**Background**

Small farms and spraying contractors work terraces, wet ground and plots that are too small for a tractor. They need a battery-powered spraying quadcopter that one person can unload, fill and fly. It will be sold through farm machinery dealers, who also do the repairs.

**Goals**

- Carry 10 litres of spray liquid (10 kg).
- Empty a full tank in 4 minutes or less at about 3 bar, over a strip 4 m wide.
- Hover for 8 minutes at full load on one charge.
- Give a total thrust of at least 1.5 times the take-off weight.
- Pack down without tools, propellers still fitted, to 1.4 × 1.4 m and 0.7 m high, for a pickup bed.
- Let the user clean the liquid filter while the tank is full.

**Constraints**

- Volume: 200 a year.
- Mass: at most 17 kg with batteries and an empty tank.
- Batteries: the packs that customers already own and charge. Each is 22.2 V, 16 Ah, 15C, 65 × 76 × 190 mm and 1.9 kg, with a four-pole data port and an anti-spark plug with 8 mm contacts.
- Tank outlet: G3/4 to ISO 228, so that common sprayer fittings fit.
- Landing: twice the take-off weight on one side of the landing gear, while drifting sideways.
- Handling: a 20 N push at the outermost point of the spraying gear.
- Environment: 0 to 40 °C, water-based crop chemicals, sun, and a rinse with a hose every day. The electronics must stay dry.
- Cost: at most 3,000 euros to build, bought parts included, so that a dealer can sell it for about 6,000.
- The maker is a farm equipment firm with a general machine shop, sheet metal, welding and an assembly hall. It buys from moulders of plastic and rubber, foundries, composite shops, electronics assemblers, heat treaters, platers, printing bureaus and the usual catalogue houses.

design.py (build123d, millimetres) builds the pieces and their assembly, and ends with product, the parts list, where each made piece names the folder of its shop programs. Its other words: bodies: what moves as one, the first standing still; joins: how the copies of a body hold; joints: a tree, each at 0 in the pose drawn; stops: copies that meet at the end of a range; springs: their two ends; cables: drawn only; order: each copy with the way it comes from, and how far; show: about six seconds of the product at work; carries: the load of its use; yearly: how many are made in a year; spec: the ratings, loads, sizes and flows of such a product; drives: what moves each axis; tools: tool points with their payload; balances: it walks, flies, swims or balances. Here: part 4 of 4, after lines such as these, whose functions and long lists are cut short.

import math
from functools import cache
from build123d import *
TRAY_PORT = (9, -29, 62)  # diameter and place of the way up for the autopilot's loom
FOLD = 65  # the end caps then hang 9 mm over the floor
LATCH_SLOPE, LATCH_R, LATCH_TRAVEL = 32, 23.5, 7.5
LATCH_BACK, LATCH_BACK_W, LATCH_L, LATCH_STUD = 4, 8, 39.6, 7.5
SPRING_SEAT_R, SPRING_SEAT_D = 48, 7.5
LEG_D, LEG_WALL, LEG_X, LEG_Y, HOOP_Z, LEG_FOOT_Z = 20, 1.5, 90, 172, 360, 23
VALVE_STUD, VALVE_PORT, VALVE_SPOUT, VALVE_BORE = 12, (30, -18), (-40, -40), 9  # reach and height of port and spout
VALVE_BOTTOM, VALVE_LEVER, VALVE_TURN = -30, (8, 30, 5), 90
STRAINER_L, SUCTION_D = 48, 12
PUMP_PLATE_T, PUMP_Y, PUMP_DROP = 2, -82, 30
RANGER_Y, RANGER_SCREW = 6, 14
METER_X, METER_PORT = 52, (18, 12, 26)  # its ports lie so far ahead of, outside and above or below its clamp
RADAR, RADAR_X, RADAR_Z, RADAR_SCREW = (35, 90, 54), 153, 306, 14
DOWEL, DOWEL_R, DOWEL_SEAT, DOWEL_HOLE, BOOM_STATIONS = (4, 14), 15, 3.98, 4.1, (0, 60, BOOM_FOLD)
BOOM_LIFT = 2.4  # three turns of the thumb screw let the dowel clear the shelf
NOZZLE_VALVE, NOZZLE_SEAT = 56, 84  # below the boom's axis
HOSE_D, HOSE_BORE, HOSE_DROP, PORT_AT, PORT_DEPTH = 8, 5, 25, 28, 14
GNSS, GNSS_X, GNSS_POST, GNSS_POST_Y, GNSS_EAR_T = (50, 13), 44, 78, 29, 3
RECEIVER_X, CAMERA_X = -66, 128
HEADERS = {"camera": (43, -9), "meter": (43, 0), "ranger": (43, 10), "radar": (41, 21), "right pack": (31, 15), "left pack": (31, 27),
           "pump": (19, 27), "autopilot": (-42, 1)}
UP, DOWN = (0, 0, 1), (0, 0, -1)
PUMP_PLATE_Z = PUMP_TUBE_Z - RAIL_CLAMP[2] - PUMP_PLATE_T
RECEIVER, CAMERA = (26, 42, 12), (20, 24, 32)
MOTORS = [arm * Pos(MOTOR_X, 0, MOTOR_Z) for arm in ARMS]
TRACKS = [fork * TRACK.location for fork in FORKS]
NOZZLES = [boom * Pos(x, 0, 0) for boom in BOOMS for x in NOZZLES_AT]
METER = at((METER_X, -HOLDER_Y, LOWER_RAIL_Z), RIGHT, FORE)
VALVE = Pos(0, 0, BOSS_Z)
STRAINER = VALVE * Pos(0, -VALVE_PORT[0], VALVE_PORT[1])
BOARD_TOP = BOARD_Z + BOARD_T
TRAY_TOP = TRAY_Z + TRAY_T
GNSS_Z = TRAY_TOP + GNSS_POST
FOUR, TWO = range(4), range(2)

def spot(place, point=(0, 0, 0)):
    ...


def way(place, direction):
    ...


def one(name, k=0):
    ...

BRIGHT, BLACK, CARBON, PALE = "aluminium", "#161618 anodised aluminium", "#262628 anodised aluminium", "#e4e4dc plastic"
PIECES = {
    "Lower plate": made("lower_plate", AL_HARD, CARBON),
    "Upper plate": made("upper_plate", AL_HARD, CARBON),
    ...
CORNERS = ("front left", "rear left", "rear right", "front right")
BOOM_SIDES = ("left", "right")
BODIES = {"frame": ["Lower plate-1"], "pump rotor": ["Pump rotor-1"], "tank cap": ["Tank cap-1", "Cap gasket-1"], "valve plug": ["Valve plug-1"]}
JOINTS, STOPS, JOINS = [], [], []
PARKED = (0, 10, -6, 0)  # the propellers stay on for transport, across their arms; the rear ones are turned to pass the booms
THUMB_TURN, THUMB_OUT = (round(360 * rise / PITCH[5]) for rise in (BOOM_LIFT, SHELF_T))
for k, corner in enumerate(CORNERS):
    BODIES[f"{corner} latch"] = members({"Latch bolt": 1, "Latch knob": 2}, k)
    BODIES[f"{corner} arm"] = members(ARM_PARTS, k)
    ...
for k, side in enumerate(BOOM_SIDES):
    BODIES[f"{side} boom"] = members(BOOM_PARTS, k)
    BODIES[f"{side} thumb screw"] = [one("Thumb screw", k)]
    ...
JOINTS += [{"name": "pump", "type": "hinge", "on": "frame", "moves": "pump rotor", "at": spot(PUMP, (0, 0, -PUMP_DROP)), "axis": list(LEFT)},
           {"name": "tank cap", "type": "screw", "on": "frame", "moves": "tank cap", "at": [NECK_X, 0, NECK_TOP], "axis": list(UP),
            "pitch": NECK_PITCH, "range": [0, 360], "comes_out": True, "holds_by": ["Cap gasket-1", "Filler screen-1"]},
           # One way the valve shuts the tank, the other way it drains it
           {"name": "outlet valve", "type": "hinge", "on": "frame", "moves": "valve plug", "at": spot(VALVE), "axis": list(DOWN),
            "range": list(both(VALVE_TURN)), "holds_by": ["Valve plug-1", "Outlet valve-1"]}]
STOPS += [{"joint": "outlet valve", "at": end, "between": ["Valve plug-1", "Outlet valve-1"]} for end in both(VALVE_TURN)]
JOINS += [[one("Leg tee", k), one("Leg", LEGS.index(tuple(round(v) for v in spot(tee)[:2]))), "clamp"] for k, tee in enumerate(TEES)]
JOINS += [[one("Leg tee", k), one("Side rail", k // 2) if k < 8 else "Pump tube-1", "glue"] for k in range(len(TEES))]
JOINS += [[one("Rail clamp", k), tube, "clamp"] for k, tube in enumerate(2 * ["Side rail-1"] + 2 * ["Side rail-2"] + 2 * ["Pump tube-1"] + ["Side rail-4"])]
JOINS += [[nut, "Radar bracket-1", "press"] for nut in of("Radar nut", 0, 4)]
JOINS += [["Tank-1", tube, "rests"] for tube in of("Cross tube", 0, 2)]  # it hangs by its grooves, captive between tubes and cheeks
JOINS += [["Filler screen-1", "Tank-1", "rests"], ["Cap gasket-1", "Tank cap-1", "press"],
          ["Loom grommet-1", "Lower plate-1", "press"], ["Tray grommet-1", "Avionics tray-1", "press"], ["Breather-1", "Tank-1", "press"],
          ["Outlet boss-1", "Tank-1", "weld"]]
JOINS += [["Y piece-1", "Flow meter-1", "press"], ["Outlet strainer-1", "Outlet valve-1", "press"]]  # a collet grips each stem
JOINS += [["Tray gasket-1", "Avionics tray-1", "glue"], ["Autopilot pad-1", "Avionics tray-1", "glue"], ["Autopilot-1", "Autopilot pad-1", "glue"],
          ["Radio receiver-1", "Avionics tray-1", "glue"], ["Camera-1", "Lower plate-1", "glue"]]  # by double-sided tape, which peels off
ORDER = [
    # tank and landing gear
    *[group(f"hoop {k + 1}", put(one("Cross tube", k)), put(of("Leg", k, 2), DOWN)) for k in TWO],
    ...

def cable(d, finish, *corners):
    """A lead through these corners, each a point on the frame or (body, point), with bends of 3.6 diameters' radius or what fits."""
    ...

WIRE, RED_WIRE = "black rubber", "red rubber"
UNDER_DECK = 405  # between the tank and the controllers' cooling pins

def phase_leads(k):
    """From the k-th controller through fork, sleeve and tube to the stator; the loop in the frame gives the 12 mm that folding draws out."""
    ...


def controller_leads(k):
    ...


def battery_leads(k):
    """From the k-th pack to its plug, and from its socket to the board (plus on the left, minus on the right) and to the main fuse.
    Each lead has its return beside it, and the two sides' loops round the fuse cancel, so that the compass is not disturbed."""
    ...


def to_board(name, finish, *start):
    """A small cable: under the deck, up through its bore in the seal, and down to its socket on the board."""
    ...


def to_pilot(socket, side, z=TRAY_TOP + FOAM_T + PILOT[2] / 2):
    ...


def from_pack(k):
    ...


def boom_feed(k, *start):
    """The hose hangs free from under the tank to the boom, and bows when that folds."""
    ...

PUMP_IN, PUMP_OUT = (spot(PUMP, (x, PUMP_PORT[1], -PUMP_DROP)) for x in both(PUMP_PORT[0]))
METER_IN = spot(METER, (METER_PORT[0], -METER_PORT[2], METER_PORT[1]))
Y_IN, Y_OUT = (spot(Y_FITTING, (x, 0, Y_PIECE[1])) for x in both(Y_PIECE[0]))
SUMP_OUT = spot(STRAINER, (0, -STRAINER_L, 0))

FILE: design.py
# Rails and leads:
#   44.4 V   two 22.2 V 16 Ah packs (240 A), each through 8 AWG and a 180 A anti-spark plug, in series through the 200 A fuse; 79 A in hover,
#            170 A peak; the board and its two 250 A press-fit terminals bear that peak
#            four 80 A controllers by 12 AWG pairs; each feeds its motor (42 A peak, no encoder, no brake) by three 14 AWG leads in the arm
#            the pump's own driver (1.4 A) through a 3 A fuse, by a three-core cable with its speed signal
#   5 V      autopilot's rail, 1 A, from a fused converter of its own: autopilot and satellite receiver (0.7 A)
#   5 V      radio's rail, 1 A, from a second one: radio receiver (0.4 A) and the autopilot's reserve input; neither rail leaves the canopy
#   5 V      sensor rail, 1 A, from a third one: camera, radar, rangefinder, flow meter and both packs' data ports (0.75 A),
#            each through a resettable fuse of its own
#   signals  four throttle leads, the pump's speed, flow pulses, the video, the pack voltage and the bus of radar, rangefinder
#            and both packs reach the autopilot by one loom
#   stop     the radio's kill command drops all five speed signals; pulling either battery plug cuts every rail
# Heavy leads end in screwed ring lugs, phase leads part at bullet plugs in the frame, and ties hold cables and hoses to the tubes; none is drawn
CABLES = [
    *[lead for k in FOUR for lead in phase_leads(k) + controller_leads(k)],
    *[lead for k in TWO for lead in battery_leads(k)],
    to_board("pump", WIRE, (LEG_X + 9, PUMP_Y - 14, PUMP_PLATE_Z - 3), (LEG_X + 9, PUMP_Y - 14, 190), (143, -88, 215), (143, -88, 375), (116, -40, UNDER_DECK)),
    to_board("radar", WIRE, (RADAR_X + 12, -RADAR[1] / 2, RADAR_Z), (RADAR_X + 12, -62, RADAR_Z), (146, -80, 330), (146, -80, 375), (112, -48, UNDER_DECK)),
    to_board("camera", PALE, (CAMERA_X + CAMERA[0] / 2, 14, 432), (160, 6, 413), (160, 34, 356), (160, 14, 338), (160, -40, 338), (154, -66, 390),
             (106, -62, UNDER_DECK)),
    to_board("meter", WIRE, spot(METER, (METER_PORT[0], 0, 21.5)), (70, -214, 150), (70, -214, 185), (102, -189, 205), (102, -189, 325), (116, -135, 384),
             (108, -58, UNDER_DECK)),
    to_board("ranger", WIRE, (LEG_X + 20, RANGER_Y, PUMP_PLATE_Z - 8), (128, RANGER_Y, PUMP_PLATE_Z - 8), (128, -60, 170), (149, -84, 215), (149, -84, 375),
             (110, -53, UNDER_DECK)),
    to_board("right pack", PALE, *from_pack(1), (84, -214, 172), (96, -193, 192), (96, -193, 320), (109, -170, 350), (108, -138, 384), (112, -42, UNDER_DECK)),
    to_board("left pack", PALE, *from_pack(0), (-66, 180, 330), (-70, 140, 392), (-78, 100, UNDER_DECK), (0, 30, UNDER_DECK)),
    cable(5, WIRE, (*HEADERS["autopilot"], BOARD_TOP), (*HEADERS["autopilot"], 456), (*TRAY_PORT[1:], 456), (*TRAY_PORT[1:], 503), *to_pilot(1, 1)),
    cable(2.5, WIRE, (GNSS_X - GNSS[0] / 2, 0, GNSS_Z + 4), (6, 0, GNSS_Z + 4), (6, 44, 510), *to_pilot(5, 1)),
    cable(2.5, WIRE, (RECEIVER_X, -RECEIVER[1] / 2, TRAY_TOP + 6), (RECEIVER_X, -40, TRAY_TOP + 6), *to_pilot(0, -1)),
    # hoses: 12 mm from the sump to the pump, 8 mm on to the flow meter and to each boom
    cable(SUCTION_D, PALE, SUMP_OUT, (0, PUMP_IN[1], SUMP_OUT[2] - 4), PUMP_IN),
    cable(HOSE_D, PALE, PUMP_OUT, (165, *PUMP_OUT[1:]), (150, -175, 80), (*METER_IN[:2], 80), METER_IN),
    boom_feed(0, Y_OUT, (*Y_OUT[:2], 262), (30, -140, 235), (-70, -110, 192), (-122, -20, 182)),
    boom_feed(1, Y_IN, (*Y_IN[:2], 244), (30, -140, 220), (-60, -112, 174)),
]


def arms(joint, *values):
    """The same move at every arm, or one move for each."""
    return {f"{corner} {joint}": values[k % len(values)] for k, corner in enumerate(CORNERS)}


def booms(joint, value, mirrored=False):
    return {f"{side} {joint}": -value if mirrored and k else value for k, side in enumerate(BOOM_SIDES)}

product = {
    "name": "Crop-spraying quadcopter",
    "yearly": 200,
    "pieces": PIECES,
    "bodies": BODIES,
    "joins": JOINS,
    "joints": JOINTS,
    "stops": STOPS,
    "springs": [{"copy": one("Latch spring", k), "from": ["frame", spot(TRACKS[k], (SPRING_SEAT_R, 0, 0))],
                 "to": [f"{corner} latch", spot(TRACKS[k], (LATCH_R + LATCH_BACK, 0, 0))]} for k, corner in enumerate(CORNERS)],
    # 100 rpm/V gives 0.095 N m an ampere: 26 A rated, 42 A peak; 4,200 rpm with little load, 3,800 at full thrust
    "drives": [{"joint": f"{corner} rotor", "by": [one("Stator", k), one("Magnet ring", k)], "rated": 2.5, "peak": 4, "speed": 25200}
               for k, corner in enumerate(CORNERS)]
              + [{"joint": "pump", "by": ["Pump case-1", "Pump rotor-1"], "rated": 0.13, "peak": 0.3, "speed": 21000}],
    "tools": [{"on": "Tank-1", "at": [0, 0, 300], "payload_kg": 10}],
    "balances": True,
    "carries": [{"on": ["Tank-1"], "newtons": 100}],
    "cables": CABLES,
    "order": ORDER,
    "show": [
        {"move": arms("latch", LATCH_TRAVEL) | arms("rotor", *PARKED) | booms("thumb screw", THUMB_TURN) | {"outlet valve": -VALVE_TURN}, "seconds": 0.3},
        {"move": arms("fold", FOLD) | booms("boom.slide", BOOM_LIFT), "seconds": 0.8},
        {"move": arms("latch", 0) | booms("boom.turn", BOOM_STATIONS[1], True), "seconds": 0.5},
        {"move": arms("latch", LATCH_TRAVEL) | booms("boom.turn", 0), "seconds": 0.5},
        {"move": arms("fold", 0) | booms("boom.slide", 0), "seconds": 0.8},
        {"move": arms("latch", 0) | booms("thumb screw", 0) | {"outlet valve": 0}, "seconds": 0.3},
        {"move": arms("rotor", -1800, 1800) | {"pump": 1440}, "seconds": 3.5, "steady": True},
    ],
    "spec": {
        "grams": 14000,
        "volts": 44.4,
        "mates": [["Outlet boss-1", "G3/4"]],
        "loads": [{"on": one("Motor plate", k), "newtons": 110, "way": way(MOTORS[k], UP), "at": spot(MOTORS[k])} for k in FOUR],  # full thrust
        "flows": [{"of": "water", "bar": 0.03, "in": [0, 0, 300], "out": out, "open": {"outlet valve": turn}, "shut": {"outlet valve": -VALVE_TURN}, "bore": 8}
                  for out, turn in ((spot(STRAINER, (0, 2 - STRAINER_L, 0)), 0), (spot(VALVE, (VALVE_SPOUT[0], 0, VALVE_SPOUT[1] + 2)), VALVE_TURN))]
                 + [{"of": "water", "bar": 3, "in": spot(inner, (2 - PORT_AT, 0, -HOSE_DROP)), "out": spot(outer, (0, 0, -NOZZLE_SEAT - 9)), "bore": 1}
                    for inner, outer in (NOZZLES[:2], NOZZLES[2:])],
    },
}
